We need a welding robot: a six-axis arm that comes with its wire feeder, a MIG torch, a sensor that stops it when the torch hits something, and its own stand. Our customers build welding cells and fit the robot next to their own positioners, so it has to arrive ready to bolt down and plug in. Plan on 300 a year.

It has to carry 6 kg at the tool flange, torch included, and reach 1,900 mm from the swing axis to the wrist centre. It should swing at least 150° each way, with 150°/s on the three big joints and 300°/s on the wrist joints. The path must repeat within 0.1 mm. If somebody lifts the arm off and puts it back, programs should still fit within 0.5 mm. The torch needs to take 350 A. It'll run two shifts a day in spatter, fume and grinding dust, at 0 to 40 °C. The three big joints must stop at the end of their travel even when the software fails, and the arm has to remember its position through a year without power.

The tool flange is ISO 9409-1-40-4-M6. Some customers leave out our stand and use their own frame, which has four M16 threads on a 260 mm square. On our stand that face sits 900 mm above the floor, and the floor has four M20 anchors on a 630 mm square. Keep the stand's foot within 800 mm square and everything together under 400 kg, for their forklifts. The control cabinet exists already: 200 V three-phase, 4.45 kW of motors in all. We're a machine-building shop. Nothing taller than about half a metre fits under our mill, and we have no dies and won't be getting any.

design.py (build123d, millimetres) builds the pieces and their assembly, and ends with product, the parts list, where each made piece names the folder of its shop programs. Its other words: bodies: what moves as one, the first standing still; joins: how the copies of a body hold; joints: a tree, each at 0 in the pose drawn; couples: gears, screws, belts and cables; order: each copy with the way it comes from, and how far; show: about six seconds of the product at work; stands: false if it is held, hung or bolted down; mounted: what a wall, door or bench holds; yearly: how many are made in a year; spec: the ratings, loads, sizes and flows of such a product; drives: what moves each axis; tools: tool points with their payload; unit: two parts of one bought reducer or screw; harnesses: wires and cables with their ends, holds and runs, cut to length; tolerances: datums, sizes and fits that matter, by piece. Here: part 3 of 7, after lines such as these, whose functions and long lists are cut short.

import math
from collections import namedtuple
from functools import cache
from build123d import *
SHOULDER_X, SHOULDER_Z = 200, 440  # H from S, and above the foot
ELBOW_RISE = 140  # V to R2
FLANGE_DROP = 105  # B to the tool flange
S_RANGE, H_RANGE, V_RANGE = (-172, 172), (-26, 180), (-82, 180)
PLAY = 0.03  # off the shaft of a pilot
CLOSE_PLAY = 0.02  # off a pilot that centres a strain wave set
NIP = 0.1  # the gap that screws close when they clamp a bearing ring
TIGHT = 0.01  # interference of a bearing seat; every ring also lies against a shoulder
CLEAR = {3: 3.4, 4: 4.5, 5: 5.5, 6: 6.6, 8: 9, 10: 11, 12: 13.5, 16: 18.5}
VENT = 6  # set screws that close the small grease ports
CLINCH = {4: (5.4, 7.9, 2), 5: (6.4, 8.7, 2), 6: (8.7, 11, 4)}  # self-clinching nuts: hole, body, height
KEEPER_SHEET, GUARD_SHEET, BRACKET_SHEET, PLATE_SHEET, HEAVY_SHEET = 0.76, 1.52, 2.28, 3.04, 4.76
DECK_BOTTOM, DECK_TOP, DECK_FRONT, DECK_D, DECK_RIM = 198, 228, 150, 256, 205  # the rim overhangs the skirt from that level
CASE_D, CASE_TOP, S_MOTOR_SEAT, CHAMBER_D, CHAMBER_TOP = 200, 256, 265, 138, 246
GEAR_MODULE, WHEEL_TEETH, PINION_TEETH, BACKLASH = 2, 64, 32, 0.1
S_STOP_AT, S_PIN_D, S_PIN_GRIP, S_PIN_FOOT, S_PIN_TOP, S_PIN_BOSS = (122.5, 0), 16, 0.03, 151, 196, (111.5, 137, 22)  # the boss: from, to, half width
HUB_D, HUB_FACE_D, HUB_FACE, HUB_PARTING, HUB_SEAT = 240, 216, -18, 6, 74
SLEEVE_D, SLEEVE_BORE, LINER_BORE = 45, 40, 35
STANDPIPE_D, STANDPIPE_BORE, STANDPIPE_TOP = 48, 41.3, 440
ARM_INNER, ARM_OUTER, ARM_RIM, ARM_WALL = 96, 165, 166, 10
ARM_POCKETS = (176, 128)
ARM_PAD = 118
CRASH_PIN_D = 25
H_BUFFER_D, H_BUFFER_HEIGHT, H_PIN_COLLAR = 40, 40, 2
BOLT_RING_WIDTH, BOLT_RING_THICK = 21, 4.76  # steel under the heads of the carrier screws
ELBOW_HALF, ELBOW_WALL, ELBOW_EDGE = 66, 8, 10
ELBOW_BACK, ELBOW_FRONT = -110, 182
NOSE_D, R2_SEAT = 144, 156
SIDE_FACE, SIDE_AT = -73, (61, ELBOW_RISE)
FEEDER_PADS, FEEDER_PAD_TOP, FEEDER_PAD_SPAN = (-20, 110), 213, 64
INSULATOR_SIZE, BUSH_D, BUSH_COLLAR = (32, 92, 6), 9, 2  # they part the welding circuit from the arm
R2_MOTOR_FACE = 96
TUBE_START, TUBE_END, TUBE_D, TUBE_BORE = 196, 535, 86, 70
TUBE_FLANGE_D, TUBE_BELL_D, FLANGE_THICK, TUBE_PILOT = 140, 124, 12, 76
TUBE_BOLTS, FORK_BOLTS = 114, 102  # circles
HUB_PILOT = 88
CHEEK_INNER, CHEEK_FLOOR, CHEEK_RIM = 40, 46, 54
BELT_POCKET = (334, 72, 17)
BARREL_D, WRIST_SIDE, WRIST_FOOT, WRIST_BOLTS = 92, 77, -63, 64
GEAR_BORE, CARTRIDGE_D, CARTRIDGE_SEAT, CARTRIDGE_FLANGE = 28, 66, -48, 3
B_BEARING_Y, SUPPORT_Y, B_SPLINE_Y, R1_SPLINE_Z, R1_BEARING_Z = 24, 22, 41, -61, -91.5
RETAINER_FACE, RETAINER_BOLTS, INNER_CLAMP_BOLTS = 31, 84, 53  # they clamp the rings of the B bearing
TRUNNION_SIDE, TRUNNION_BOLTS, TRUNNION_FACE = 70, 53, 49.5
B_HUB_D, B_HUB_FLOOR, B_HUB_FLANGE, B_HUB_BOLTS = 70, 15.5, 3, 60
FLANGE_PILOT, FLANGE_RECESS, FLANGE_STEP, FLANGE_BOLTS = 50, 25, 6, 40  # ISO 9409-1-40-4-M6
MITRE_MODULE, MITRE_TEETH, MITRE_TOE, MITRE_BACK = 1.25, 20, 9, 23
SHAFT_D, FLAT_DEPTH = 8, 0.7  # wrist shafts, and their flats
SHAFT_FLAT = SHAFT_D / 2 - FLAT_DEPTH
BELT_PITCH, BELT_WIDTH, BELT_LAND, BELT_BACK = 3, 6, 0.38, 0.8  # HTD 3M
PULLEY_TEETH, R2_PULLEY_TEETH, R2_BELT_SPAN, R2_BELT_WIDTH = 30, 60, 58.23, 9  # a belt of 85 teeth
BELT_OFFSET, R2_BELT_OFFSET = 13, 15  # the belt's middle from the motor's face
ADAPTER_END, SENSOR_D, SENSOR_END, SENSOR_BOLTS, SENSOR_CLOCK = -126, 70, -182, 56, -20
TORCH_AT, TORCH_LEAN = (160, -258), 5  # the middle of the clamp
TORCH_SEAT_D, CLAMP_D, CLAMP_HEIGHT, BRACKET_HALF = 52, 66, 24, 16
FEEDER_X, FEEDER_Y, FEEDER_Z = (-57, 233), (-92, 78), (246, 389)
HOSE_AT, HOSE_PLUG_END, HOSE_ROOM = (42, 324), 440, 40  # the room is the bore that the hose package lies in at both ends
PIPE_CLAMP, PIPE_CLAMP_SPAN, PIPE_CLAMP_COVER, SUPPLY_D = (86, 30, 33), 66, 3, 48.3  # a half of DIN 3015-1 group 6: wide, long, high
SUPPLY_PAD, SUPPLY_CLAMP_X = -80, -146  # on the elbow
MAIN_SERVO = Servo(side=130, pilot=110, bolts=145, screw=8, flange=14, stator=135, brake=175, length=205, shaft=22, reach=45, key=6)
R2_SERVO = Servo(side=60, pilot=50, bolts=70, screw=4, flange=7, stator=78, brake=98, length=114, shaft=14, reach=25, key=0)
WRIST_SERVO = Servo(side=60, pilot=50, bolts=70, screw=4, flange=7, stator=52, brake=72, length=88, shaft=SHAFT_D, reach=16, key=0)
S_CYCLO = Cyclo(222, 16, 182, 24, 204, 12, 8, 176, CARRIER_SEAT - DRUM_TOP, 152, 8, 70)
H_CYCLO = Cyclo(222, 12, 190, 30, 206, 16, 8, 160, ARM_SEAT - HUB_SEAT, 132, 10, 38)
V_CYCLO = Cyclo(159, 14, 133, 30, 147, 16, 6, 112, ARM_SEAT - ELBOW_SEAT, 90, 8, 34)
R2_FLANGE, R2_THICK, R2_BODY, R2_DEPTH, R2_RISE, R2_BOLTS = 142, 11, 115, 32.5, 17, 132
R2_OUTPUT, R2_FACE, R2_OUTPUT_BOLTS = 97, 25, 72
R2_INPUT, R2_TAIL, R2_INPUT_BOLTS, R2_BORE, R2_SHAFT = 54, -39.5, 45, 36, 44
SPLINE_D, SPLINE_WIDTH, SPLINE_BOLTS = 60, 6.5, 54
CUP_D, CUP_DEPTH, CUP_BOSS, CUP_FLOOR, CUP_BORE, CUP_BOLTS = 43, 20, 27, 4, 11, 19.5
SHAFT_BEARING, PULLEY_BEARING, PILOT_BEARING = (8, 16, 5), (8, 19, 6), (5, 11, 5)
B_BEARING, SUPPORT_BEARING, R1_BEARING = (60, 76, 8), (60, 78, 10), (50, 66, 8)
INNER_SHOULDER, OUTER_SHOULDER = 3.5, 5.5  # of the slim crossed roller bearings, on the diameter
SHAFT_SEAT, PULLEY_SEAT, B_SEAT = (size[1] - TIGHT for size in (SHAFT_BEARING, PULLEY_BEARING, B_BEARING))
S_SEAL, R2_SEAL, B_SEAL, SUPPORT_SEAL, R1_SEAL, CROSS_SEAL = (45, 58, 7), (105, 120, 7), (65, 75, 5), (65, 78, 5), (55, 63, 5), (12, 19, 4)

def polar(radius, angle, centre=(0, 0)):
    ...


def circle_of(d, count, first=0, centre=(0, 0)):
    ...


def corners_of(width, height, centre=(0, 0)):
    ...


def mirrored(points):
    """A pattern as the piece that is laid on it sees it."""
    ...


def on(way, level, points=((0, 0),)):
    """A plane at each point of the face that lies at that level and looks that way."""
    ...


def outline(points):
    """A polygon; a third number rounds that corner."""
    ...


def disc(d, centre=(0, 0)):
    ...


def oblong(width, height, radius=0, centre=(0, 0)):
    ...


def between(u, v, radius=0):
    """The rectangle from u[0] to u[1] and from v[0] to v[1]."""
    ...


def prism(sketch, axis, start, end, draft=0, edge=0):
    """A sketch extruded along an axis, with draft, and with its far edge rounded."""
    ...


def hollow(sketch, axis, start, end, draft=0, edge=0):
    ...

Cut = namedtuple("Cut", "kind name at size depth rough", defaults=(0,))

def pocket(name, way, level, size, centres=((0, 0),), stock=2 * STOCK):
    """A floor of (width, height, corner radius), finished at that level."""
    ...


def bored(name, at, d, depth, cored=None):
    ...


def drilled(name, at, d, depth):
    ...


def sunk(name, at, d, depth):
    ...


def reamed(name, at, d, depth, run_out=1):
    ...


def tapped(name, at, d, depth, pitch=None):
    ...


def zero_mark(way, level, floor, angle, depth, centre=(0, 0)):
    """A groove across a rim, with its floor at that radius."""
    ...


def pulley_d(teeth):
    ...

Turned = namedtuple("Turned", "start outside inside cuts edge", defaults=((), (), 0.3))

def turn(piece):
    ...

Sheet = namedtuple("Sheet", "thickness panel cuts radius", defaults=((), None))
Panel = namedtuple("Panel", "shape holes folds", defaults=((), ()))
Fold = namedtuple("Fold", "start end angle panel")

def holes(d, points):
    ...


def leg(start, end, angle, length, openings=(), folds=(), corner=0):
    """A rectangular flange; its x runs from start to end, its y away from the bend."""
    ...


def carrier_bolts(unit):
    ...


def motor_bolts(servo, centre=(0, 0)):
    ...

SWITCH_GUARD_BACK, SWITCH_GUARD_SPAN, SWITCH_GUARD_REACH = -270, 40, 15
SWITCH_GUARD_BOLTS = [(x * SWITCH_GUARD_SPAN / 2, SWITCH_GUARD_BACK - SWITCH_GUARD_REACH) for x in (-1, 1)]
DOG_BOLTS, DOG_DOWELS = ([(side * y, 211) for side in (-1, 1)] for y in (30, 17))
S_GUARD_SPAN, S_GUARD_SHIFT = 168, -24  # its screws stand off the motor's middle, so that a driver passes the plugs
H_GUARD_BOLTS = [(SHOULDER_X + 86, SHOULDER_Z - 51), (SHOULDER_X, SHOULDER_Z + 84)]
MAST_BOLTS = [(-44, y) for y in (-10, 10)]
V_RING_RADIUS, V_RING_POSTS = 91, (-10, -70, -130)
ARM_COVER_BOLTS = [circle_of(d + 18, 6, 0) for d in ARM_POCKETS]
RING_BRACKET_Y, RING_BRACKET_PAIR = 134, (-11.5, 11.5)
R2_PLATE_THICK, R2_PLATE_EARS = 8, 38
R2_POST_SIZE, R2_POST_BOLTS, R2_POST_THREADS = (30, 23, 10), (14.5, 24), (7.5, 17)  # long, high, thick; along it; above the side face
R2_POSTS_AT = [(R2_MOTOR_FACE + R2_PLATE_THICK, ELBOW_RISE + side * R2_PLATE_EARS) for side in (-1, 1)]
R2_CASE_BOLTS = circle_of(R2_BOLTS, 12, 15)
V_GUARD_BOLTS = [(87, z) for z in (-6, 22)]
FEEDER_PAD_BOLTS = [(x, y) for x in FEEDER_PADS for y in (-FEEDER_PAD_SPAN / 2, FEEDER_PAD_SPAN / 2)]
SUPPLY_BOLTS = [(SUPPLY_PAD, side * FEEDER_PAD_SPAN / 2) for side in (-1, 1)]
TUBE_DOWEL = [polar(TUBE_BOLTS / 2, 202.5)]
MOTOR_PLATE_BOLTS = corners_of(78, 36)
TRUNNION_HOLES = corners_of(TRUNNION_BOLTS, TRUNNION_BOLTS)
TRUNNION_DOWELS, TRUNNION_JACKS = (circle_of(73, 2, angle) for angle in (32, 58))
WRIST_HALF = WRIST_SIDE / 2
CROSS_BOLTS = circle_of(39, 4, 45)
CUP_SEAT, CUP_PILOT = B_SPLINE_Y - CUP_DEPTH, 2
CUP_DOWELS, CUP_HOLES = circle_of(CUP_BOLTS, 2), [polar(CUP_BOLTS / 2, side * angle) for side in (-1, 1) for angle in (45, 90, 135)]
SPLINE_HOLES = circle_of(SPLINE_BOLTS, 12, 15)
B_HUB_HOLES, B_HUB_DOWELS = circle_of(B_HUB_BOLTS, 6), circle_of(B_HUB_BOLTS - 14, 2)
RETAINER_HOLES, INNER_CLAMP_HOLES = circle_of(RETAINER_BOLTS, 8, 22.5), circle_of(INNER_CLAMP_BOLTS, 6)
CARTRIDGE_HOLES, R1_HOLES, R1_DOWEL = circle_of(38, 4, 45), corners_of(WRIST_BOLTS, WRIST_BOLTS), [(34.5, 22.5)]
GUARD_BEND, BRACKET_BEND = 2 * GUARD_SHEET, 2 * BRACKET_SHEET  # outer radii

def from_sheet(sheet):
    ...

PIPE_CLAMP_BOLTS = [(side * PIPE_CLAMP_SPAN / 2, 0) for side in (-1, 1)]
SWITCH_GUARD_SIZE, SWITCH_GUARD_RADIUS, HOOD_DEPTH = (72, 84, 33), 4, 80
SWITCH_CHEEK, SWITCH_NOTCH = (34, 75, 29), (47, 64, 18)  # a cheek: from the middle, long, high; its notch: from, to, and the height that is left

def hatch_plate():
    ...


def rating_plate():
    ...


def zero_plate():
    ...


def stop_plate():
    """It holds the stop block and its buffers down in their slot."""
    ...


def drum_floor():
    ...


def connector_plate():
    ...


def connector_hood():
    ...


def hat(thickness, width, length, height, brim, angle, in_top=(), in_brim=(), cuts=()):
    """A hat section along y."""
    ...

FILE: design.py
def switch_guard():
    """The roof and the foot are folded from the back wall, and so are two cheeks that stand back under the roof."""
    (width, length, height), (cheek_x, cheek_length, cheek_top), (start, end, sill) = SWITCH_GUARD_SIZE, SWITCH_CHEEK, SWITCH_NOTCH
    bend = SWITCH_GUARD_RADIUS + GUARD_SHEET
    half, root, low, high = width / 2, cheek_x - bend, bend + 3, height - bend - 3
    side = [(half, bend), (half, bend + 1), (root - 2, bend + 1, 0.9), (root - 2, low, 0.9), (root, low)]
    side += [(p[0], height - p[1], *p[2:]) for p in side[::-1]]
    back = outline(side + [(-p[0], *p[1:]) for p in side[::-1]])
    cheek = [(bend, high), (bend, low), (bend + 5, low, 1), (bend + 5, 0.5, 1), (cheek_length, 0.5, 2), (cheek_length, cheek_top, 2), (end, cheek_top, 1), (end, sill, 2),
             (start, sill, 2), (start, cheek_top, 1), (bend + 5, cheek_top, 1), (bend + 5, high, 1)]  # from the back, and up
    screws = [(half + x, SWITCH_GUARD_REACH - SWITCH_GUARD_RADIUS) for x, _ in SWITCH_GUARD_BOLTS]
    return Sheet(GUARD_SHEET, Panel(back, (), [
        leg((half, bend), (-half, bend), 90, 20, holes(CLEAR[4], screws), corner=4),
        Fold((root, high), (root, low), -90, Panel(outline([(high - z, y - bend, *r) for y, z, *r in cheek]))),
        Fold((-root, low), (-root, high), -90, Panel(outline([(z - low, y - bend, *r) for y, z, *r in cheek[::-1]]))),
        leg((-half, height - bend), (half, height - bend), -90, length - bend, corner=3)]), radius=SWITCH_GUARD_RADIUS)


def make_hatch_plate():
    return from_sheet(hatch_plate())


def make_rating_plate():
    return from_sheet(rating_plate())


def make_zero_plate():
    return from_sheet(zero_plate())


def make_drum_floor():
    return from_sheet(drum_floor())


def make_stop_plate():
    return from_sheet(stop_plate())


def make_connector_plate():
    return from_sheet(connector_plate())


def make_connector_hood():
    return from_sheet(connector_hood())


def make_switch_guard():
    return from_sheet(switch_guard())


# ---------------------------------------------------------------- Motor guards
S_GUARD_HALF, S_GUARD_TOP = 70, 528
H_GUARD_HALF, H_GUARD_END, H_GUARD_STEP, H_GUARD_LOW, H_GUARD_HIGH = 70, -230, -108, 337, 379
TRAY_BOLT_Z, TRAY_FRONT_BOLTS, TRAY_END_BOLTS = 357, (-198, -128), (160, 232)
V_GUARD_HALF, V_GUARD_HEIGHT, V_GUARD_CORNER, V_GUARD_END, V_GUARD_ROOT = 62, 136, 26, -178, -10
MAST_X, MAST_CLIP_Z, MAST_SPACER = -26, STANDPIPE_TOP + 14, 10

CLIP_OFFSET, CLIP_FOOT, CLIP_WIDTH = 21, 4, 14


def s_motor_guard():
    half, top, depth = S_GUARD_HALF - GUARD_BEND, S_GUARD_TOP - S_MOTOR_SEAT - GUARD_BEND, 2 * S_GUARD_HALF - GUARD_BEND - 4
    height, middle = top - GUARD_BEND, S_GUARD_HALF - GUARD_BEND
    tab = middle - S_GUARD_SHIFT
    screw = holes(CLEAR[5], [(11, S_GUARD_SPAN / 2 - S_GUARD_HALF - GUARD_SHEET)])
    plugs = between((height - 218, height - 29), (middle - 20, depth + 20), 10)
    return Sheet(GUARD_SHEET, Panel(between((-half, half), (GUARD_BEND, top)), (), [
        leg((half, top), (half, GUARD_BEND), -90, depth, [plugs], [leg((height, tab + 11), (height, tab - 11), 90, 20, screw, corner=4)]),
        leg((-half, GUARD_BEND), (-half, top), -90, depth, folds=[leg((0, tab - 11), (0, tab + 11), 90, 20, screw, corner=4)]),
        leg((-half, top), (half, top), -90, depth)]))


def h_motor_guard():
    end, root, top, depth = H_GUARD_END + GUARD_BEND, HUB_FACE - GUARD_BEND, SHOULDER_Z + H_GUARD_HALF - GUARD_BEND, 2 * H_GUARD_HALF - GUARD_BEND
    front = SHOULDER_X + H_GUARD_HALF
    (low_x, low_z), (top_x, top_z) = H_GUARD_BOLTS
    face = outline([(end, H_GUARD_LOW), (H_GUARD_STEP, H_GUARD_LOW, 2), (H_GUARD_STEP, H_GUARD_HIGH, 2), (root, H_GUARD_HIGH), (root, top), (end, top)])
    middle = front - GUARD_BEND - top_x
    top_tab = leg((root - end, middle + 10), (root - end, middle - 10), 90, 21, holes(CLEAR[6], [(10, top_z - SHOULDER_Z - H_GUARD_HALF - GUARD_SHEET)]), corner=4)
    return Sheet(GUARD_SHEET, Panel(face, holes(CLEAR[5], [(y, TRAY_BOLT_Z) for y in TRAY_FRONT_BOLTS]), [
        leg((root, low_z + 10), (root, low_z - 10), 90, 26, holes(CLEAR[6], [(10, low_x - front - GUARD_SHEET)]), corner=6),
        leg((end, top), (root, top), -90, depth, folds=[top_tab]),
        leg((end, H_GUARD_LOW), (end, top), -90, depth, holes(CLEAR[5], [(TRAY_BOLT_Z - H_GUARD_LOW, front - GUARD_BEND - x) for x in TRAY_END_BOLTS]))]))


TRAY_FRONT, TRAY_END = SHOULDER_X + H_GUARD_HALF - GUARD_SHEET, H_GUARD_END + GUARD_SHEET
TRAY_CUTS = [drilled("Guard", on("+X", TRAY_FRONT, [(y, TRAY_BOLT_Z - H_GUARD_LOW) for y in TRAY_FRONT_BOLTS])
                     + on("-Y", TRAY_END, [(x, TRAY_BOLT_Z - H_GUARD_LOW) for x in TRAY_END_BOLTS]), CLINCH[5][0], 3)]


def guard_tray():
    front, end, back = TRAY_FRONT - BRACKET_BEND, TRAY_END + BRACKET_BEND, SHOULDER_X - H_GUARD_HALF + 10
    return Sheet(BRACKET_SHEET, Panel(between((back, front), (end, H_GUARD_STEP - 4)), (), [
        leg((front, H_GUARD_STEP - 4), (front, end), 90, 25, corner=3), leg((front, end), (back, end), 90, 25, corner=3)]), TRAY_CUTS)


def v_motor_guard():
    """Seven sides of an octagon; the plugs stand out of the eighth."""
    end, tab = V_GUARD_END + GUARD_SHEET, -ELBOW_HALF - GUARD_BEND
    length, back = V_GUARD_ROOT - end, GUARD_BEND * math.tan(math.radians(22.5))
    half = V_GUARD_HEIGHT / 2 - V_GUARD_CORNER - back
    slant, flat = V_GUARD_CORNER * math.sqrt(2) - 2 * back, 2 * (V_GUARD_HALF - V_GUARD_CORNER - back)
    rest = [leg((0, slant), (length, slant), -45, flat, folds=[leg((0, flat), (length, flat), -45, slant)])]
    low, high = V_GUARD_BOLTS[0][1] - 9, V_GUARD_BOLTS[1][1] + 9
    screws = holes(CLEAR[6], [(high - z, x - V_GUARD_HALF - GUARD_SHEET) for x, z in V_GUARD_BOLTS])
    notches = [between((tab, 0), (low - 2, high + 2))] + [between((tab - 3, 0), edge) for edge in ((low - 2, low), (high, high + 2))]
    return Sheet(GUARD_SHEET, Panel(between((end, V_GUARD_ROOT), (-half, half)), notches, [
        leg((tab, high), (tab, low), 90, 32, screws, corner=5),
        leg((end, half), (V_GUARD_ROOT, half), -45, slant, folds=rest), leg((V_GUARD_ROOT, -half), (end, -half), -45, slant, folds=rest)]))


def v_guard_end():
    with BuildSketch() as plate:
        Rectangle(2 * V_GUARD_HALF, V_GUARD_HEIGHT)
        chamfer(plate.vertices(), V_GUARD_CORNER)
        fillet(plate.vertices(), GUARD_BEND)
    return Sheet(GUARD_SHEET, Panel(plate.sketch))


MAST_CUTS = [drilled("Turret", on("+Z", HEAVY_SHEET, MAST_BOLTS), CLEAR[5], HEAVY_SHEET + 1), tapped("Clip", on("+X", MAST_X, [(CLIP_OFFSET, MAST_CLIP_Z - CASE_TOP)]), 6, HEAVY_SHEET + 2)]


def cable_mast():
    edge, sides = MAST_X - 2 * HEAVY_SHEET, (-20, 30)
    return Sheet(HEAVY_SHEET, Panel(between((MAST_BOLTS[0][0] - 10, edge), sides), (), [leg((edge, sides[1]), (edge, sides[0]), 90, MAST_CLIP_Z - CASE_TOP, corner=5)]), MAST_CUTS)


def make_s_motor_guard():
    return from_sheet(s_motor_guard())


def make_h_motor_guard():
    return from_sheet(h_motor_guard())


def make_guard_tray():
    return from_sheet(guard_tray())


def make_v_motor_guard():
    return from_sheet(v_motor_guard())


def make_v_guard_end():
    return from_sheet(v_guard_end())


def make_cable_mast():
    return from_sheet(cable_mast())


# ---------------------------------------------------------------- Limit switch rings, bolt rings and arm covers
RING_THICK, RING_SPACER, H_RING_RADIUS = 6.35, 14, 130
RING_Y = ARM_INNER - RING_SPACER - RING_THICK
H_RING_BOLTS = [(H_RING_RADIUS, 0), *[(x, -H_RING_RADIUS) for x in RING_BRACKET_PAIR]]
OVERTRAVEL = 15  # degrees past the end of a range for which a dog holds its switch open: beyond the hard stop
DOG_D, DOG_RISE, DOG_LEAD = 16, 6, 10  # a dog meets the roller just past the range and lifts it by 4; the switch opens at 1.9


def bow(radius, width, start, end):
    with BuildSketch() as sketch:
        with BuildLine() as arc:
            CenterArc((0, 0), radius, min(start, end), abs(end - start))
        SlotArc(arc.edge(), width)
    return sketch.sketch


def dog_ring(radius, width, span, dogs, bolts):
    """Each dog is the angle at which the range ends, and the way on from there."""
    middle = radius + width / 2 + DOG_RISE - DOG_D / 2
    with BuildSketch() as ring:
        add(bow(radius, width, *span))
        for angle, onward in dogs:
            add(bow(middle, DOG_D, angle + onward * math.degrees(DOG_LEAD / middle), angle + onward * OVERTRAVEL))
    return Sheet(RING_THICK, Panel(ring.sketch), [bolts])


def h_dog_ring():
    rear, front = 270 - H_RANGE[1], -90 - H_RANGE[0]
    return dog_ring(H_RING_RADIUS, 16, (-122, rear - 5), ((rear, -1), (front, 1)), tapped("Brackets", on("+Z", RING_THICK, H_RING_BOLTS), 4, 8))


def v_dog_ring():
    low, high = (end - 90 for end in V_RANGE)
    posts = drilled("Posts", on("+Z", RING_THICK, [polar(V_RING_RADIUS, angle) for angle in V_RING_POSTS]), CLEAR[4], 8)
    return dog_ring(V_RING_RADIUS, 14, (low - OVERTRAVEL, high + OVERTRAVEL), ((low, -1), (high, 1)), posts)


def ring_bracket():
    """Origin at its screw in the arm; y runs toward the ring."""
    edge = RING_BRACKET_Y - RING_Y - RING_THICK - BRACKET_BEND
    strap = outline([(-11, -10, 5), (11, -10, 5), (11, edge), (-11, edge)])
    return Sheet(BRACKET_SHEET, Panel(strap, holes(CLEAR[6], [(0, 0)]), [leg((-11, edge), (11, edge), 90, 15, corner=4)]),
                 [drilled("Ring", on("+Y", edge + BRACKET_BEND, [(0, H_RING_RADIUS - ARM_PAD)]), CLEAR[4], 3)])


def arm_cover(k):
    return Sheet(GUARD_SHEET, Panel(disc(ARM_POCKETS[k] + 30), holes(CLEAR[4], ARM_COVER_BOLTS[k])))


def bolt_ring(unit):
    inside = disc(unit.carrier_bolts - BOLT_RING_WIDTH)
    return Sheet(BOLT_RING_THICK, Panel(disc(unit.carrier_bolts + BOLT_RING_WIDTH), [inside, *holes(CLEAR[unit.carrier_screw], carrier_bolts(unit))]))


def make_h_bolt_ring():
    return from_sheet(bolt_ring(H_CYCLO))


def make_v_bolt_ring():
    return from_sheet(bolt_ring(V_CYCLO))


def make_h_dog_ring():
    return from_sheet(h_dog_ring())


def make_v_dog_ring():
    return from_sheet(v_dog_ring())


def make_ring_bracket():
    return from_sheet(ring_bracket())


def make_arm_hub_cover():
    return from_sheet(arm_cover(0))


def make_arm_head_cover():
    return from_sheet(arm_cover(1))


# ---------------------------------------------------------------- Wrist motor plate, bearing keeper, feeder and supply brackets
FEEDER_BRACKET_X, FEEDER_BRACKET_Z, FEEDER_BRACKET_LENGTH = 70, FEEDER_PAD_TOP + INSULATOR_SIZE[2], 230
FEEDER_BOLTS = corners_of(130, FEEDER_BRACKET_LENGTH - 40)  # across, along
FEEDER_BRACKET_CUTS = [drilled("Feeder", on("+Z", FEEDER_Z[0] - FEEDER_BRACKET_Z, FEEDER_BOLTS), CLINCH[5][0], 4)]


def motor_plate():
    slots = [oblong(CLEAR[4] + 2, CLEAR[4], CLEAR[4], p) for p in MOTOR_PLATE_BOLTS]  # the belt is tensioned in these
    return Sheet(PLATE_SHEET, Panel(oblong(92, 62, 11), [disc(WRIST_SERVO.pilot + 0.2), *holes(CLEAR[4], motor_bolts(WRIST_SERVO)), *slots]))


def feeder_bracket():
    in_floor = holes(BUSH_D + 0.5, [(y, x - FEEDER_BRACKET_X) for x, y in FEEDER_PAD_BOLTS])
    return hat(PLATE_SHEET, 102, FEEDER_BRACKET_LENGTH, FEEDER_Z[0] - FEEDER_BRACKET_Z, 21, 90, in_top=in_floor, cuts=FEEDER_BRACKET_CUTS)


def supply_bracket():
    """A Z that carries the clamp of the supply bundle in line with the feeder's socket."""
    bend, width, rise = 2 * HEAVY_SHEET, PIPE_CLAMP[0] + 5, HOSE_AT[1] - PIPE_CLAMP[2] - FEEDER_PAD_TOP
    edge, near, far = SUPPLY_PAD - 18, HOSE_AT[0] - width / 2, HOSE_AT[0] + width / 2
    front, end = SUPPLY_PAD + 13, SUPPLY_BOLTS[0][1] - 12
    foot = outline([(edge, far), (edge, near), (edge + 6, end, 6), (front, end, 6), (front, far, 6)])
    shelf = leg((0, rise - 2 * bend), (width, rise - 2 * bend), -90, edge - 3 * HEAVY_SHEET - SUPPLY_CLAMP_X + PIPE_CLAMP[1] / 2, corner=5)
    return Sheet(HEAVY_SHEET, Panel(foot, holes(CLEAR[6], SUPPLY_BOLTS), [leg((edge, near), (edge, far), 90, rise - 2 * bend, folds=[shelf])]),
                 [tapped("Clamp", on("+Z", rise, [(SUPPLY_CLAMP_X, HOSE_AT[0] + y) for y, _ in PIPE_CLAMP_BOLTS]), 6, HEAVY_SHEET + 2)])


def b_bearing_keeper():
    return Sheet(KEEPER_SHEET, Panel(disc(SPLINE_D - 0.3), [disc(PULLEY_RIB), disc(4, B_INLET_AT), *holes(CLEAR[3], SPLINE_HOLES)]))


def make_b_bearing_keeper():
    return from_sheet(b_bearing_keeper())


def make_motor_plate():
    return from_sheet(motor_plate())


def make_supply_bracket():
    return from_sheet(supply_bracket())


def make_feeder_bracket():
    return from_sheet(feeder_bracket())


# ================================================================ Turned pieces
def from_bar(piece):
    with BuildPart() as turned:
        turn(piece)
    return turned.part


def involute(module, teeth, radius):
    """Half the angle, in degrees, that a 20 degree tooth takes up at that radius."""
    roll = lambda a: math.tan(a) - a
    pitch, pressure = module * teeth / 2, math.radians(20)
    return math.degrees((math.pi * module / 2 - BACKLASH) / (2 * pitch) + roll(pressure) - roll(math.acos(min(1, pitch * math.cos(pressure) / radius))))


def cut_teeth(teeth, span):
    """Spur teeth, the first on +x."""
    root, tip = GEAR_MODULE * (teeth / 2 - 1.25), GEAR_MODULE * (teeth / 2 + 1.1)
    radii = [root + (tip - root) * k / 4 for k in range(5)]
    flanks = [[polar(r, 180 / teeth + side * (180 / teeth - involute(GEAR_MODULE, teeth, r))) for r in radii] for side in (-1, 1)]
    with BuildSketch() as gap:
        with BuildLine():
            for flank in flanks:
                Spline(*flank)
            for k in (0, -1):
                Line(flanks[0][k], flanks[1][k])
        make_face()
    tool = prism(gap.sketch, "Z", *span)
    with PolarLocations(0, teeth):
        add(tool, mode=Mode.SUBTRACT)


def grooves(teeth, way, level, width=BELT_WIDTH + 1):
    return Cut("teeth", "Belt grooves", on(way, level), teeth, width)


def flat(start, end, open_end):
    """The drive flat on +x of a wrist shaft, which runs out at one end."""
    low, high = min(start, end) - 3 * (open_end < 0), max(start, end) + 3 * (open_end > 0)
    return pocket("Flat", "+X", SHAFT_FLAT, (16, high - low, 2.5), [(0, (low + high) / 2)], 1)


# ---------------------------------------------------------------- S gearing: z as in the base
WHEEL_SPAN, PINION_SPAN, S_INPUT_TOP, S_INPUT_BORE, WHEEL_BOLTS = (220, 238), (218, 240), 208, 48, 59
SHAFT_SHOULDER = 7  # from a large motor's face
S_WHEEL = Turned(S_INPUT_TOP - 4, ((84, WHEEL_SPAN[0]), (GEAR_MODULE * (WHEEL_TEETH + 2), WHEEL_SPAN[1])), ((S_CYCLO.bore, S_INPUT_TOP), (S_INPUT_BORE, WHEEL_SPAN[1])),
                 [drilled("Screws", on("+Z", WHEEL_SPAN[1], circle_of(WHEEL_BOLTS, 6)), CLEAR[5], WHEEL_SPAN[1] - S_INPUT_TOP + 1)], 0.5)
S_PINION = Turned(PINION_SPAN[0], ((GEAR_MODULE * (PINION_TEETH + 2), PINION_SPAN[1]), (40, S_MOTOR_SEAT - SHAFT_SHOULDER)), ((MAIN_SERVO.shaft, S_MOTOR_SEAT - SHAFT_SHOULDER),), (), 0.5)
KEYWAY_TOP = MAIN_SERVO.shaft / 2 + 2.8  # DIN 6885
S_SLEEVE = Turned(120, ((SLEEVE_D, CHAMBER_TOP, 4), (SLEEVE_D + 0.08, CASE_TOP), (SLEEVE_D + 6, CASE_TOP + 3)), ((SLEEVE_BORE, CASE_TOP + 3),))
# A standpipe on the liner keeps fingers and spatter off the trunk; a rubber plug shuts it just under the mast's clip.
STANDPIPE = Turned(CASE_TOP + 7, ((STANDPIPE_D, STANDPIPE_TOP),), ((STANDPIPE_BORE, STANDPIPE_TOP),), (), 0.5)
S_LINER = Turned(S_SLEEVE.start - 4, ((SLEEVE_BORE - 0.4, CHAMBER_TOP), (SLEEVE_BORE + 0.1, CASE_TOP + 3), (STANDPIPE_D, STANDPIPE.start), (STANDPIPE_BORE + 0.1, STANDPIPE.start + 20)),
                 ((LINER_BORE, STANDPIPE.start + 20, 2.5),), (), 0.6)


def make_s_gear_wheel():
    with BuildPart() as wheel:
        turn(S_WHEEL)
        cut_teeth(WHEEL_TEETH, WHEEL_SPAN)
    return wheel.part


def make_s_pinion():
    with BuildPart() as pinion:
        turn(S_PINION)
        cut_teeth(PINION_TEETH, PINION_SPAN)
        hollow(between((0, KEYWAY_TOP), (-MAIN_SERVO.key / 2, MAIN_SERVO.key / 2)), "Z", PINION_SPAN[0], S_MOTOR_SEAT)
    return pinion.part


def make_s_cable_liner():
    return from_bar(S_LINER)


def make_s_cable_sleeve():
    return from_bar(S_SLEEVE)


def make_s_standpipe():
    return from_bar(STANDPIPE)


# ---------------------------------------------------------------- Stop pins, left unhardened: z as in the base, and out of the arm's inner face
S_PIN = Turned(S_PIN_FOOT, ((S_PIN_D + S_PIN_GRIP, S_PIN_TOP),), edge=0.8)
H_PIN = Turned(ARM_INNER - ARM_OUTER + 2, ((CRASH_PIN_D - PLAY, 0), (CRASH_PIN_D + 5, H_PIN_COLLAR), (CRASH_PIN_D - PLAY, H_PIN_COLLAR + H_BUFFER_HEIGHT)), (), [
    tapped("End screw", on("-Z", ARM_INNER - ARM_OUTER + 2), 6, 17)], 0.5)


def make_s_stop_pin():
    return from_bar(S_PIN)


def make_h_stop_pin():
    return from_bar(H_PIN)


# ---------------------------------------------------------------- R2: z is x of the elbow
R2_HUB_FACE, R2_HUB_END, R2_SLEEVE_D = R2_SEAT + R2_FACE, TUBE_START + 5, 27
R2_INPUT_END, R2_PULLEY_WIDTH = R2_SEAT + R2_TAIL, R2_BELT_WIDTH + 2
R2_SLEEVE_BOLTS, R2_MARK_FLOOR = circle_of(39, 2, 15), TUBE_FLANGE_D / 2 - 2
R2_CASE_SINK, R2_HUB_SINK = 8, 5
R2_SEAL_RING = Turned(R2_SEAT + R2_THICK, ((NOSE_D, ELBOW_FRONT),), ((R2_BODY, ELBOW_FRONT - R2_SEAL[2]), (R2_SEAL[1], ELBOW_FRONT)), [
    drilled("Reducer", on("+Z", ELBOW_FRONT, R2_CASE_BOLTS), CLEAR[5], 16),
    sunk("Heads", on("+Z", ELBOW_FRONT, R2_CASE_BOLTS), 9, R2_CASE_SINK),
    zero_mark("+Z", ELBOW_FRONT, R2_MARK_FLOOR, 90, 6)], 0.5)
R2_HUB = Turned(R2_HUB_FACE - 7, ((R2_SEAL[0], TUBE_START - FLANGE_THICK, 1.8), (TUBE_FLANGE_D, TUBE_START), (HUB_PILOT - PLAY, R2_HUB_END)), ((R2_OUTPUT, R2_HUB_FACE), (R2_SLEEVE_D, R2_HUB_END)), [
    drilled("Reducer", on("+Z", R2_HUB_END, circle_of(R2_OUTPUT_BOLTS, 12)), CLEAR[5], R2_HUB_END - R2_HUB_FACE + 1),
    sunk("Heads", on("+Z", R2_HUB_END, circle_of(R2_OUTPUT_BOLTS, 12)), 10, R2_HUB_SINK),
    tapped("Tube", on("+Z", TUBE_START, circle_of(TUBE_BOLTS, 8)), 6, FLANGE_THICK + 2),
    tapped("Sleeve", on("+Z", R2_HUB_END, R2_SLEEVE_BOLTS), 3, 7),
    reamed("Dowel", on("+Z", TUBE_START, TUBE_DOWEL), 6, 6.5),
    zero_mark("+Z", TUBE_START, R2_MARK_FLOOR, 90, FLANGE_THICK + 0.3)], 0.5)
# The motor pulleys' two flanges guide the belts, which slide onto the driven pulleys from the open side.
R2_PULLEY = Turned(R2_INPUT_END - R2_PULLEY_WIDTH, ((pulley_d(R2_PULLEY_TEETH), R2_INPUT_END), (R2_BORE - PLAY, R2_INPUT_END + 5)), ((R2_SLEEVE_D + 2, R2_INPUT_END + 5),), [
    grooves(R2_PULLEY_TEETH, "-Z", R2_INPUT_END - R2_PULLEY_WIDTH, R2_PULLEY_WIDTH + 0.3),
    drilled("Screws", on("-Z", R2_INPUT_END - R2_PULLEY_WIDTH, circle_of(R2_INPUT_BOLTS, 6)), CLEAR[4], R2_PULLEY_WIDTH + 0.3)])
R2_SLEEVE = Turned(100, ((R2_SLEEVE_D - 0.5, R2_HUB_FACE), (R2_SLEEVE_D - 0.1, R2_HUB_END), (48, R2_HUB_END + 3)), ((22, R2_HUB_END + 3),), [
    drilled("Hub", on("+Z", R2_HUB_END + 3, R2_SLEEVE_BOLTS), CLEAR[3], 4)], 0.6)


def make_r2_seal_ring():
    return from_bar(R2_SEAL_RING)


def make_r2_hub():
    return from_bar(R2_HUB)


def make_r2_pulley():
    return from_bar(R2_PULLEY)


def make_r2_cable_sleeve():
    return from_bar(R2_SLEEVE)


# ---------------------------------------------------------------- Wrist: z runs outward from the wrist centre along B
TEETH_START, TEETH_END = BELT_OFFSET - (BELT_WIDTH + 1) / 2, BELT_OFFSET + (BELT_WIDTH + 1) / 2  # from the motor's face
PULLEY_RIM, PULLEY_WALL, SET_SCREW_Z, SET_SCREW_LENGTH = 32, 4.5, 5.8, 5
BEARING_RIB, PULLEY_RIB, INNER_RING_D = 13, 16, 10.6
B_CAP_FACE, B_CAP_THICK, B_CAP_RIB, B_INLET_AT = B_SPLINE_Y + SPLINE_WIDTH + KEEPER_SHEET, 4, 0.8, (19, 0)
B_RING_FACE, CROSS_NOSE, CROSS_BEARING_Y = B_SPLINE_Y - 5, 53, 42.5
B_PILOT_Y = B_RING_FACE - PILOT_BEARING[2]
B_BEARING_MIDDLE, B_BEARING_TOP, RETAINER_SINK, INNER_CLAMP_SINK = B_BEARING_Y + B_BEARING[2] / 2, B_BEARING_Y + B_BEARING[2], 3.2, 6.5
TRUNNION_FLANGE = ((B_SEAL[0] - CLOSE_PLAY, CHEEK_FLOOR, 1.8), (88, TRUNNION_FACE))
TRUNNION_CUTS = [drilled("Fork", on("+Z", TRUNNION_FACE, TRUNNION_HOLES), CLEAR[4], 4), tapped("Jacking threads", on("+Z", TRUNNION_FACE, TRUNNION_JACKS), 3, 4.5)]
# A preloaded crossed roller bearing locates the wrist. Screws clamp its inner ring between the trunnion and a hub, and its outer ring under a retainer.
TRUNNION = Turned(B_BEARING_MIDDLE + NIP, ((B_BEARING[0] - TIGHT, B_BEARING_TOP), *TRUNNION_FLANGE, (B_SEAL[0], B_CAP_FACE + B_CAP_THICK)),
                  ((CUP_D + 2, B_SPLINE_Y), (SPLINE_D, B_CAP_FACE + B_CAP_THICK)), [
    *TRUNNION_CUTS,
    reamed("Dowels", on("+Z", TRUNNION_FACE, mirrored(TRUNNION_DOWELS)), 3, 4),
    tapped("Spline", on("+Z", B_SPLINE_Y, SPLINE_HOLES), 3, 6),
    drilled("Bearing hub", on("+Z", B_SPLINE_Y, INNER_CLAMP_HOLES), CLEAR[3], B_SPLINE_Y - B_BEARING_MIDDLE + 0.5),
    sunk("Heads", on("+Z", B_SPLINE_Y, INNER_CLAMP_HOLES), 6, INNER_CLAMP_SINK)])
B_BEARING_HUB = Turned(B_BEARING_Y - 2, ((B_BEARING[0] + INNER_SHOULDER, B_BEARING_Y), (B_BEARING[0] + TIGHT, B_BEARING_MIDDLE)), ((CUP_D + 2, B_BEARING_MIDDLE),), [
    tapped("Trunnion", on("+Z", B_BEARING_MIDDLE, INNER_CLAMP_HOLES), 3, 7)], 0.2)
B_RETAINER = Turned(RETAINER_FACE, ((BARREL_D, WRIST_HALF),), ((B_BEARING[1] + CLOSE_PLAY, B_BEARING_TOP), (B_BEARING[1] - OUTER_SHOULDER, WRIST_HALF - B_SEAL[2]), (B_SEAL[1], WRIST_HALF)), [
    drilled("Wrist body", on("+Z", WRIST_HALF, RETAINER_HOLES), CLEAR[3], WRIST_HALF - RETAINER_FACE + 0.5),
    sunk("Heads", on("+Z", WRIST_HALF, RETAINER_HOLES), 6, RETAINER_SINK)], 0.2)
# The ball bearing on the side away from B's gear only steadies the wrist: its inner ring floats along this journal.
SUPPORT_TRUNNION = Turned(SUPPORT_Y, ((SUPPORT_BEARING[0] - TIGHT, SUPPORT_Y + SUPPORT_BEARING[2] + 0.5), *TRUNNION_FLANGE), ((CUP_D + 7, TRUNNION_FACE),), TRUNNION_CUTS)
# A steel hub takes the cup's six screws and two dowels, and hands the torque to the casting on a wide circle.
B_HUB = Turned(B_HUB_FLOOR, ((B_HUB_D - CLOSE_PLAY, B_HUB_FLOOR + B_HUB_FLANGE), (CUP_BOSS + 3, CUP_SEAT), (CUP_BORE - CLOSE_PLAY, CUP_SEAT + CUP_PILOT)), (), [
    drilled("Wrist body", on("+Z", B_HUB_FLOOR + B_HUB_FLANGE, B_HUB_HOLES), CLEAR[3], B_HUB_FLANGE + 0.5),
    reamed("Body dowels", on("+Z", B_HUB_FLOOR + B_HUB_FLANGE, B_HUB_DOWELS), 4, B_HUB_FLANGE + 0.5),
    tapped("Cup", on("+Z", CUP_SEAT, CUP_HOLES), 4, 7),
    reamed("Cup dowels", on("+Z", CUP_SEAT, CUP_DOWELS), 4, 6)])
# The cup's clamp ring holds a bearing for the shaft's tail, so that the wave generator runs between two bearings. It floats in its seat:
# the bearing in the cap, shut in by the keeper, alone locates the shaft.
B_RING = Turned(CUP_SEAT + CUP_PILOT + 0.3, ((CUP_BORE - CLOSE_PLAY, CUP_SEAT + CUP_FLOOR), (CUP_BOSS, B_RING_FACE)), ((7.5, B_PILOT_Y - 1.5), (PILOT_BEARING[1] + TIGHT, B_RING_FACE)), [
    drilled("Cup", on("+Z", B_RING_FACE, CUP_HOLES), CLEAR[4], 11.5),
    reamed("Dowels", on("+Z", B_RING_FACE, CUP_DOWELS), 4, 11.5)], 0.2)
B_CAP = Turned(B_CAP_FACE, ((SPLINE_D - CLOSE_PLAY, B_CAP_FACE + B_CAP_THICK), (25, B_CAP_FACE + PULLEY_BEARING[2] + B_CAP_RIB)),
               ((PULLEY_SEAT, B_CAP_FACE + PULLEY_BEARING[2]), (PULLEY_RIB, B_CAP_FACE + PULLEY_BEARING[2] + B_CAP_RIB)), [
    drilled("Spline", on("+Z", B_CAP_FACE + B_CAP_THICK, SPLINE_HOLES), CLEAR[3], 5),
    tapped("Grease inlet", on("+Z", B_CAP_FACE + B_CAP_THICK, [B_INLET_AT]), VENT, 6)], 0.2)

CROSS_CARTRIDGE = Turned(SUPPORT_Y - 4, ((GEAR_BORE + 1 - PLAY, SUPPORT_Y - 1), (45, SUPPORT_Y + 3), (25, CROSS_NOSE)),
                         ((18, MITRE_BACK), (SHAFT_SEAT, MITRE_BACK + SHAFT_BEARING[2]), (BEARING_RIB, CROSS_BEARING_Y - 1), (PULLEY_RIB, CROSS_BEARING_Y), (PULLEY_SEAT, CROSS_NOSE)), [
    drilled("Wrist body", on("+Z", SUPPORT_Y + 3, CROSS_BOLTS), CLEAR[3], 5)])


def pulley_shaft(start, steps, drive_flat):
    """A shaft with its pulley cut on it; a screw in its end draws a gear or wave generator against the bearings."""
    end = CHEEK_FLOOR + TEETH_END
    return Turned(start, (*steps, (pulley_d(PULLEY_TEETH), end)), (), [grooves(PULLEY_TEETH, "+Z", end), flat(*drive_flat, -1), tapped("End screw", on("-Z", start), 3, 8)], 0.2)


B_SHAFT = pulley_shaft(B_PILOT_Y + 0.5, ((PILOT_BEARING[0] - TIGHT, B_SPLINE_Y + 0.5), (SHAFT_D - TIGHT, B_CAP_FACE + PULLEY_BEARING[2]), (INNER_RING_D, CHEEK_FLOOR + TEETH_START)),
                       (B_SPLINE_Y + 0.5, B_CAP_FACE))
CROSS_SHAFT = pulley_shaft(MITRE_TOE + 0.5, ((SHAFT_D - TIGHT, CROSS_BEARING_Y + PULLEY_BEARING[2]), (CROSS_SEAL[0], CROSS_NOSE + 0.8, 1.3), (PULLEY_RIM, CHEEK_FLOOR + TEETH_START)),
                           (MITRE_TOE + 0.5, MITRE_BACK - 2))
B_SPACER = Turned(B_RING_FACE, ((7, B_RING_FACE + 1), (INNER_RING_D, B_SPLINE_Y)), ((PILOT_BEARING[0] + 0.2, B_SPLINE_Y),), (), 0)
CROSS_SPACER = Turned(MITRE_BACK + SHAFT_BEARING[2], ((INNER_RING_D, CROSS_BEARING_Y),), ((SHAFT_D + 0.2, CROSS_BEARING_Y),), (), 0)


def trunnion_plan():
    return oblong(TRUNNION_SIDE, TRUNNION_SIDE, BELT_POCKET[2] - 1)


def make_b_cup_hub():
    return from_bar(B_HUB)


def make_b_clamp_ring():
    return from_bar(B_RING)


def squared(piece, plan):
    """A turned piece whose flange is milled to that outline."""
    with BuildPart() as flanged:
        turn(piece)
        add(prism(plan, "Z", piece.start - 1, piece.outside[-1][1] + 1), mode=Mode.INTERSECT)
    return flanged.part


def make_trunnion():
    return squared(TRUNNION, trunnion_plan())


def make_support_trunnion():
    return squared(SUPPORT_TRUNNION, trunnion_plan())


def make_b_bearing_hub():
    return from_bar(B_BEARING_HUB)


def make_b_bearing_retainer():
    return from_bar(B_RETAINER)


def make_b_bearing_cap():
    return from_bar(B_CAP)


def make_b_pulley_shaft():
    return from_bar(B_SHAFT)


def make_cross_cartridge():
    return from_bar(CROSS_CARTRIDGE)


def make_cross_pulley_shaft():
    return from_bar(CROSS_SHAFT)


def make_b_spacer():
    return from_bar(B_SPACER)


def make_cross_spacer():
    return from_bar(CROSS_SPACER)


# ---------------------------------------------------------------- R1: z as in the wrist
R1_CUP_FACE, R1_BEARING_TOP, R1_NOSE = R1_SPLINE_Z - CUP_DEPTH, R1_BEARING_Z + R1_BEARING[2], FLANGE_STEP - FLANGE_DROP
R1_GENERATOR_TOP, R1_CARRIER_PLATE, R1_EAR, R1_OUTLET_Z, SPLINE_PILOT = CARTRIDGE_SEAT - CARTRIDGE_FLANGE, 3, 7, -77, 3
R1_HOUSING_TOP, R1_SHOULDER, R1_DISC_FACE = WRIST_FOOT - R1_CARRIER_PLATE, R1_BEARING[1] - OUTER_SHOULDER, R1_CUP_FACE - 4
# Flange, bearing, cup and circular spline are built up and meshed in sight on the bench. The wave generator enters last, as that unit is offered up;
# the carrier and the cartridge each centre on one half of the circular spline.
R1_CARTRIDGE = Turned(R1_SPLINE_Z + SPLINE_WIDTH - SPLINE_PILOT, ((CARTRIDGE_D - CLOSE_PLAY, CARTRIDGE_SEAT), (GEAR_BORE - 0.4, -MITRE_BACK)),
                      ((SPLINE_D, R1_GENERATOR_TOP), (SHAFT_SEAT, R1_GENERATOR_TOP + SHAFT_BEARING[2]), (BEARING_RIB, -MITRE_BACK - SHAFT_BEARING[2]), (SHAFT_SEAT, -MITRE_BACK)), [
    drilled("Wrist body", on("-Z", R1_GENERATOR_TOP, CARTRIDGE_HOLES), CLEAR[3], CARTRIDGE_FLANGE + 0.5)], 0.2)
# Housing and carrier seat solid on the wrist's foot. The carrier's nose is faced to suit its bearing and nips the outer ring by 0.02; it is drawn touching
R1_CARRIER = Turned(R1_BEARING_TOP, ((R1_BEARING[1] - CLOSE_PLAY, R1_HOUSING_TOP), (106, WRIST_FOOT), (CARTRIDGE_D - 0.4, R1_SPLINE_Z + SPLINE_PILOT)),
                    ((R1_SHOULDER, R1_SPLINE_Z - 11), (CUP_D + 2, R1_SPLINE_Z), (SPLINE_D, R1_SPLINE_Z + SPLINE_PILOT)), [
    drilled("Wrist body", on("+Z", WRIST_FOOT, R1_HOLES), CLEAR[4], R1_CARRIER_PLATE + 0.5),
    reamed("Dowel", on("+Z", WRIST_FOOT, R1_DOWEL), 3, R1_CARRIER_PLATE + 0.5),
    tapped("Spline", on("+Z", R1_SPLINE_Z, SPLINE_HOLES), 3, 7),
    drilled("Grease way", on("+Y", R1_BEARING[1] / 2, [(0, R1_OUTLET_Z)]), VENT + 1, 4)], 0.2)
R1_SHAFT = Turned(R1_SPLINE_Z + 0.5, ((SHAFT_D - TIGHT, R1_GENERATOR_TOP + SHAFT_BEARING[2]), (INNER_RING_D, -MITRE_BACK - SHAFT_BEARING[2]), (SHAFT_D - TIGHT, -MITRE_TOE - 0.5)), (), [
    flat(R1_SPLINE_Z + 0.5, R1_SPLINE_Z + SPLINE_WIDTH, -1), flat(2 - MITRE_BACK, -MITRE_TOE - 0.5, 1),
    tapped("Generator screw", on("-Z", R1_SPLINE_Z + 0.5), 3, 8), tapped("Gear screw", on("+Z", -MITRE_TOE - 0.5), 3, 8)], 0.2)
CLAMP_DISC = Turned(R1_DISC_FACE, ((R1_BEARING[0] - 0.2, R1_BEARING_TOP), (R1_BEARING[0] + INNER_SHOULDER, R1_CUP_FACE)), ((CUP_BORE + 0.1, R1_CUP_FACE),), [
    drilled("Cup", on("+Z", R1_CUP_FACE, CUP_HOLES), CLEAR[4], 5),
    reamed("Dowels", on("+Z", R1_CUP_FACE, CUP_DOWELS), 4, 5)])
FLANGE_DOWELS, FLANGE_TOP = circle_of(FLANGE_BOLTS, 2), R1_DISC_FACE - NIP
# The flange's own spigot centres the cup. Its journal is shorter than the inner ring, which the disc clamps.
TOOL_FLANGE = Turned(-FLANGE_DROP, ((FLANGE_PILOT - TIGHT, R1_NOSE), (R1_SEAL[0], R1_BEARING_Z, 1.4), (R1_BEARING[0] - TIGHT, FLANGE_TOP), (CUP_BORE - CLOSE_PLAY, R1_CUP_FACE + CUP_PILOT)),
                     ((FLANGE_RECESS, R1_NOSE), (0, R1_CUP_FACE + CUP_PILOT)), [
    tapped("Tool", on("-Z", -FLANGE_DROP, circle_of(FLANGE_BOLTS, 4, 45)), 6, 13),
    reamed("Dowels", on("-Z", -FLANGE_DROP, FLANGE_DOWELS), 6, 10),
    tapped("Grease inlet", on("-Z", R1_NOSE), VENT, 8),
    drilled("Grease way", on("+Z", R1_CUP_FACE + CUP_PILOT), 4, 13),
    tapped("Cup", on("+Z", FLANGE_TOP, CUP_HOLES), 4, 8),
    reamed("Cup dowels", on("+Z", FLANGE_TOP, CUP_DOWELS), 4, 8.5, run_out=0)], 0.5)
R1_HOUSING = Turned(R1_NOSE, ((WRIST_SIDE - 1, R1_HOUSING_TOP - R1_EAR), (106, R1_HOUSING_TOP)),
                    ((R1_SEAL[1], R1_NOSE + R1_SEAL[2]), (R1_SHOULDER, R1_BEARING_Z), (R1_BEARING[1], R1_HOUSING_TOP)), [
    drilled("Wrist body", on("+Z", R1_HOUSING_TOP, R1_HOLES), CLEAR[4], R1_EAR + 1),
    reamed("Dowel", on("+Z", R1_HOUSING_TOP, R1_DOWEL), 3, 4),
    tapped("Grease outlet", on("+Y", (WRIST_SIDE - 1) / 2, [(0, R1_OUTLET_Z)]), VENT, 7),
    zero_mark("-Z", R1_NOSE, 35, 180, 6)])
ADAPTER_BOLT_SEAT = -FLANGE_DROP - 10
ADAPTER = Turned(ADAPTER_END, ((SENSOR_D - 2, ADAPTER_END + 11), (62, R1_NOSE - 1)), ((20, -FLANGE_DROP), (FLANGE_PILOT + PLAY, R1_NOSE - 1)), [
    drilled("Flange", on("-Z", ADAPTER_END, circle_of(FLANGE_BOLTS, 4, 45)), CLEAR[6], -FLANGE_DROP - ADAPTER_END + 1),
    sunk("Heads", on("-Z", ADAPTER_END, circle_of(FLANGE_BOLTS, 4, 45)), 11, ADAPTER_BOLT_SEAT - ADAPTER_END),
    tapped("Sensor", on("-Z", ADAPTER_END, circle_of(SENSOR_BOLTS, 4, SENSOR_CLOCK)), 4, 7.5),
    reamed("Dowel", on("+Z", -FLANGE_DROP, FLANGE_DOWELS[:1]), 6, 9),
    zero_mark("+Z", ADAPTER_END + 11, 31.5, 180, 2.5)], 0.5)


def r1_housing_plan():
    return oblong(WRIST_SIDE, WRIST_SIDE, 6)


def make_r1_cartridge():
    return from_bar(R1_CARTRIDGE)


def make_r1_shaft():
    return from_bar(R1_SHAFT)


def make_r1_clamp_disc():
    return from_bar(CLAMP_DISC)


def make_tool_flange():
    return from_bar(TOOL_FLANGE)


def make_r1_spline_carrier():
    return squared(R1_CARRIER, r1_housing_plan())


def make_r1_housing():
    return squared(R1_HOUSING, r1_housing_plan())


def make_sensor_adapter():
    return from_bar(ADAPTER)


# ================================================================ Milled pieces
DOG_HALF, DOG_THICK, DOG_TOOTH = 46, 14, (12, 173, 28)  # tooth: half width, lower end, thickness
DOG_CAM, DOG_RAMP = (16.8, 200), 40  # half width and level of the cam's top; it meets the roller just past the range and opens the switch by 172.9 degrees
DOG_CUTS = [
    drilled("Screws", on("+X", DECK_FRONT + DOG_THICK, DOG_BOLTS), CLEAR[6], DOG_THICK + 1),
    sunk("Heads", on("+X", DECK_FRONT + DOG_THICK, DOG_BOLTS), 11, 6),
    reamed("Dowels", on("-X", DECK_FRONT, DOG_DOWELS), 12, 8.5),
]
R2_MOTOR_AT, R2_SLOT_TRAVEL = (-R2_BELT_SPAN, ELBOW_RISE), 3  # the belt is tensioned in the slots
R2_SLOTS = [(SIDE_FACE - up, z) for _, z in R2_POSTS_AT for up in R2_POST_THREADS]
R2_PLATE_CUTS = [
    bored("Pilot", on("-X", R2_MOTOR_FACE, [R2_MOTOR_AT]), R2_SERVO.pilot, R2_PLATE_THICK + 0.5, 0),
    drilled("Motor", on("-X", R2_MOTOR_FACE, motor_bolts(R2_SERVO, R2_MOTOR_AT)), CLEAR[4], R2_PLATE_THICK + 0.5),
    sunk("Heads", on("+X", R2_MOTOR_FACE + R2_PLATE_THICK, motor_bolts(R2_SERVO, R2_MOTOR_AT)), 7.5, 4),
    pocket("Slots", "-X", R2_MOTOR_FACE + R2_PLATE_THICK + 0.5, (CLEAR[4] + R2_SLOT_TRAVEL, CLEAR[4], 2), R2_SLOTS, R2_PLATE_THICK + 0.5),
]
R2_POST_CUTS = [
    drilled("Housing", on("-Y", -R2_POST_SIZE[1], [(x, 0) for x in R2_POST_BOLTS]), CLEAR[4], R2_POST_SIZE[1] + 1),
    sunk("Heads", on("-Y", -R2_POST_SIZE[1], [(x, 0) for x in R2_POST_BOLTS]), 7.5, 4),
    tapped("Motor plate", on("-X", 0, [(-up, 0) for up in R2_POST_THREADS]), 4, 9),
]
INSULATOR_CUTS = [drilled("Screws", on("+Z", INSULATOR_SIZE[2], [(0, side * FEEDER_PAD_SPAN / 2) for side in (-1, 1)]), BUSH_D + 0.5, INSULATOR_SIZE[2] + 0.5)]
TORCH_PLACE = Pos(TORCH_AT[0], 0, TORCH_AT[1]) * Rot(0, TORCH_LEAN, 0)
TORCH_ARM_X, TORCH_ARM_Z, TANG_END, LAP_START = (23, 111), (-262, -224), 57, 86
TANG_BOLTS, TANG_DOWELS = [(41, z) for z in (-238, -252)], [(x, -243) for x in (29, 52)]
LAP_BOLTS, LAP_DOWELS, PINCH_BOLTS = [(-56.5, z) for z in (15, 2)], [(-63, z) for z in (21, -4)], [(-41, z) for z in (15, -12)]  # the lower screws go in from the far side
CLAMP_LUG_X, CLAMP_LUG_Z, JAW_END, SLIT = (-68, -34), (-22, 30), -48, 2
TORCH_ARM_CUTS = [
    pocket("Clamp lap", "-Y", 0, (40, 64, 7), [(LAP_START + 20, sum(TORCH_ARM_Z) / 2)], BRACKET_HALF),
    tapped("Clamp", [Plane(TORCH_PLACE * p.location) for p in on("-Y", 0, LAP_BOLTS[:1])], 5, 12),
    drilled("Far screw", [Plane(TORCH_PLACE * p.location) for p in on("-Y", 0, LAP_BOLTS[1:])], CLEAR[5], BRACKET_HALF + 0.5),
    reamed("Clamp dowels", [Plane(TORCH_PLACE * p.location) for p in on("-Y", 0, LAP_DOWELS)], 4, 9),
    drilled("Tang", on("-Y", -BRACKET_HALF, TANG_BOLTS), CLEAR[5], BRACKET_HALF + 1),
    reamed("Tang dowels", on("-Y", -BRACKET_HALF, TANG_DOWELS), 4, BRACKET_HALF + 1),
    pocket("Tang lap", "+Y", 0, (48, 64, 7), [(TANG_END - 23.5, sum(TORCH_ARM_Z) / 2)], BRACKET_HALF),
]
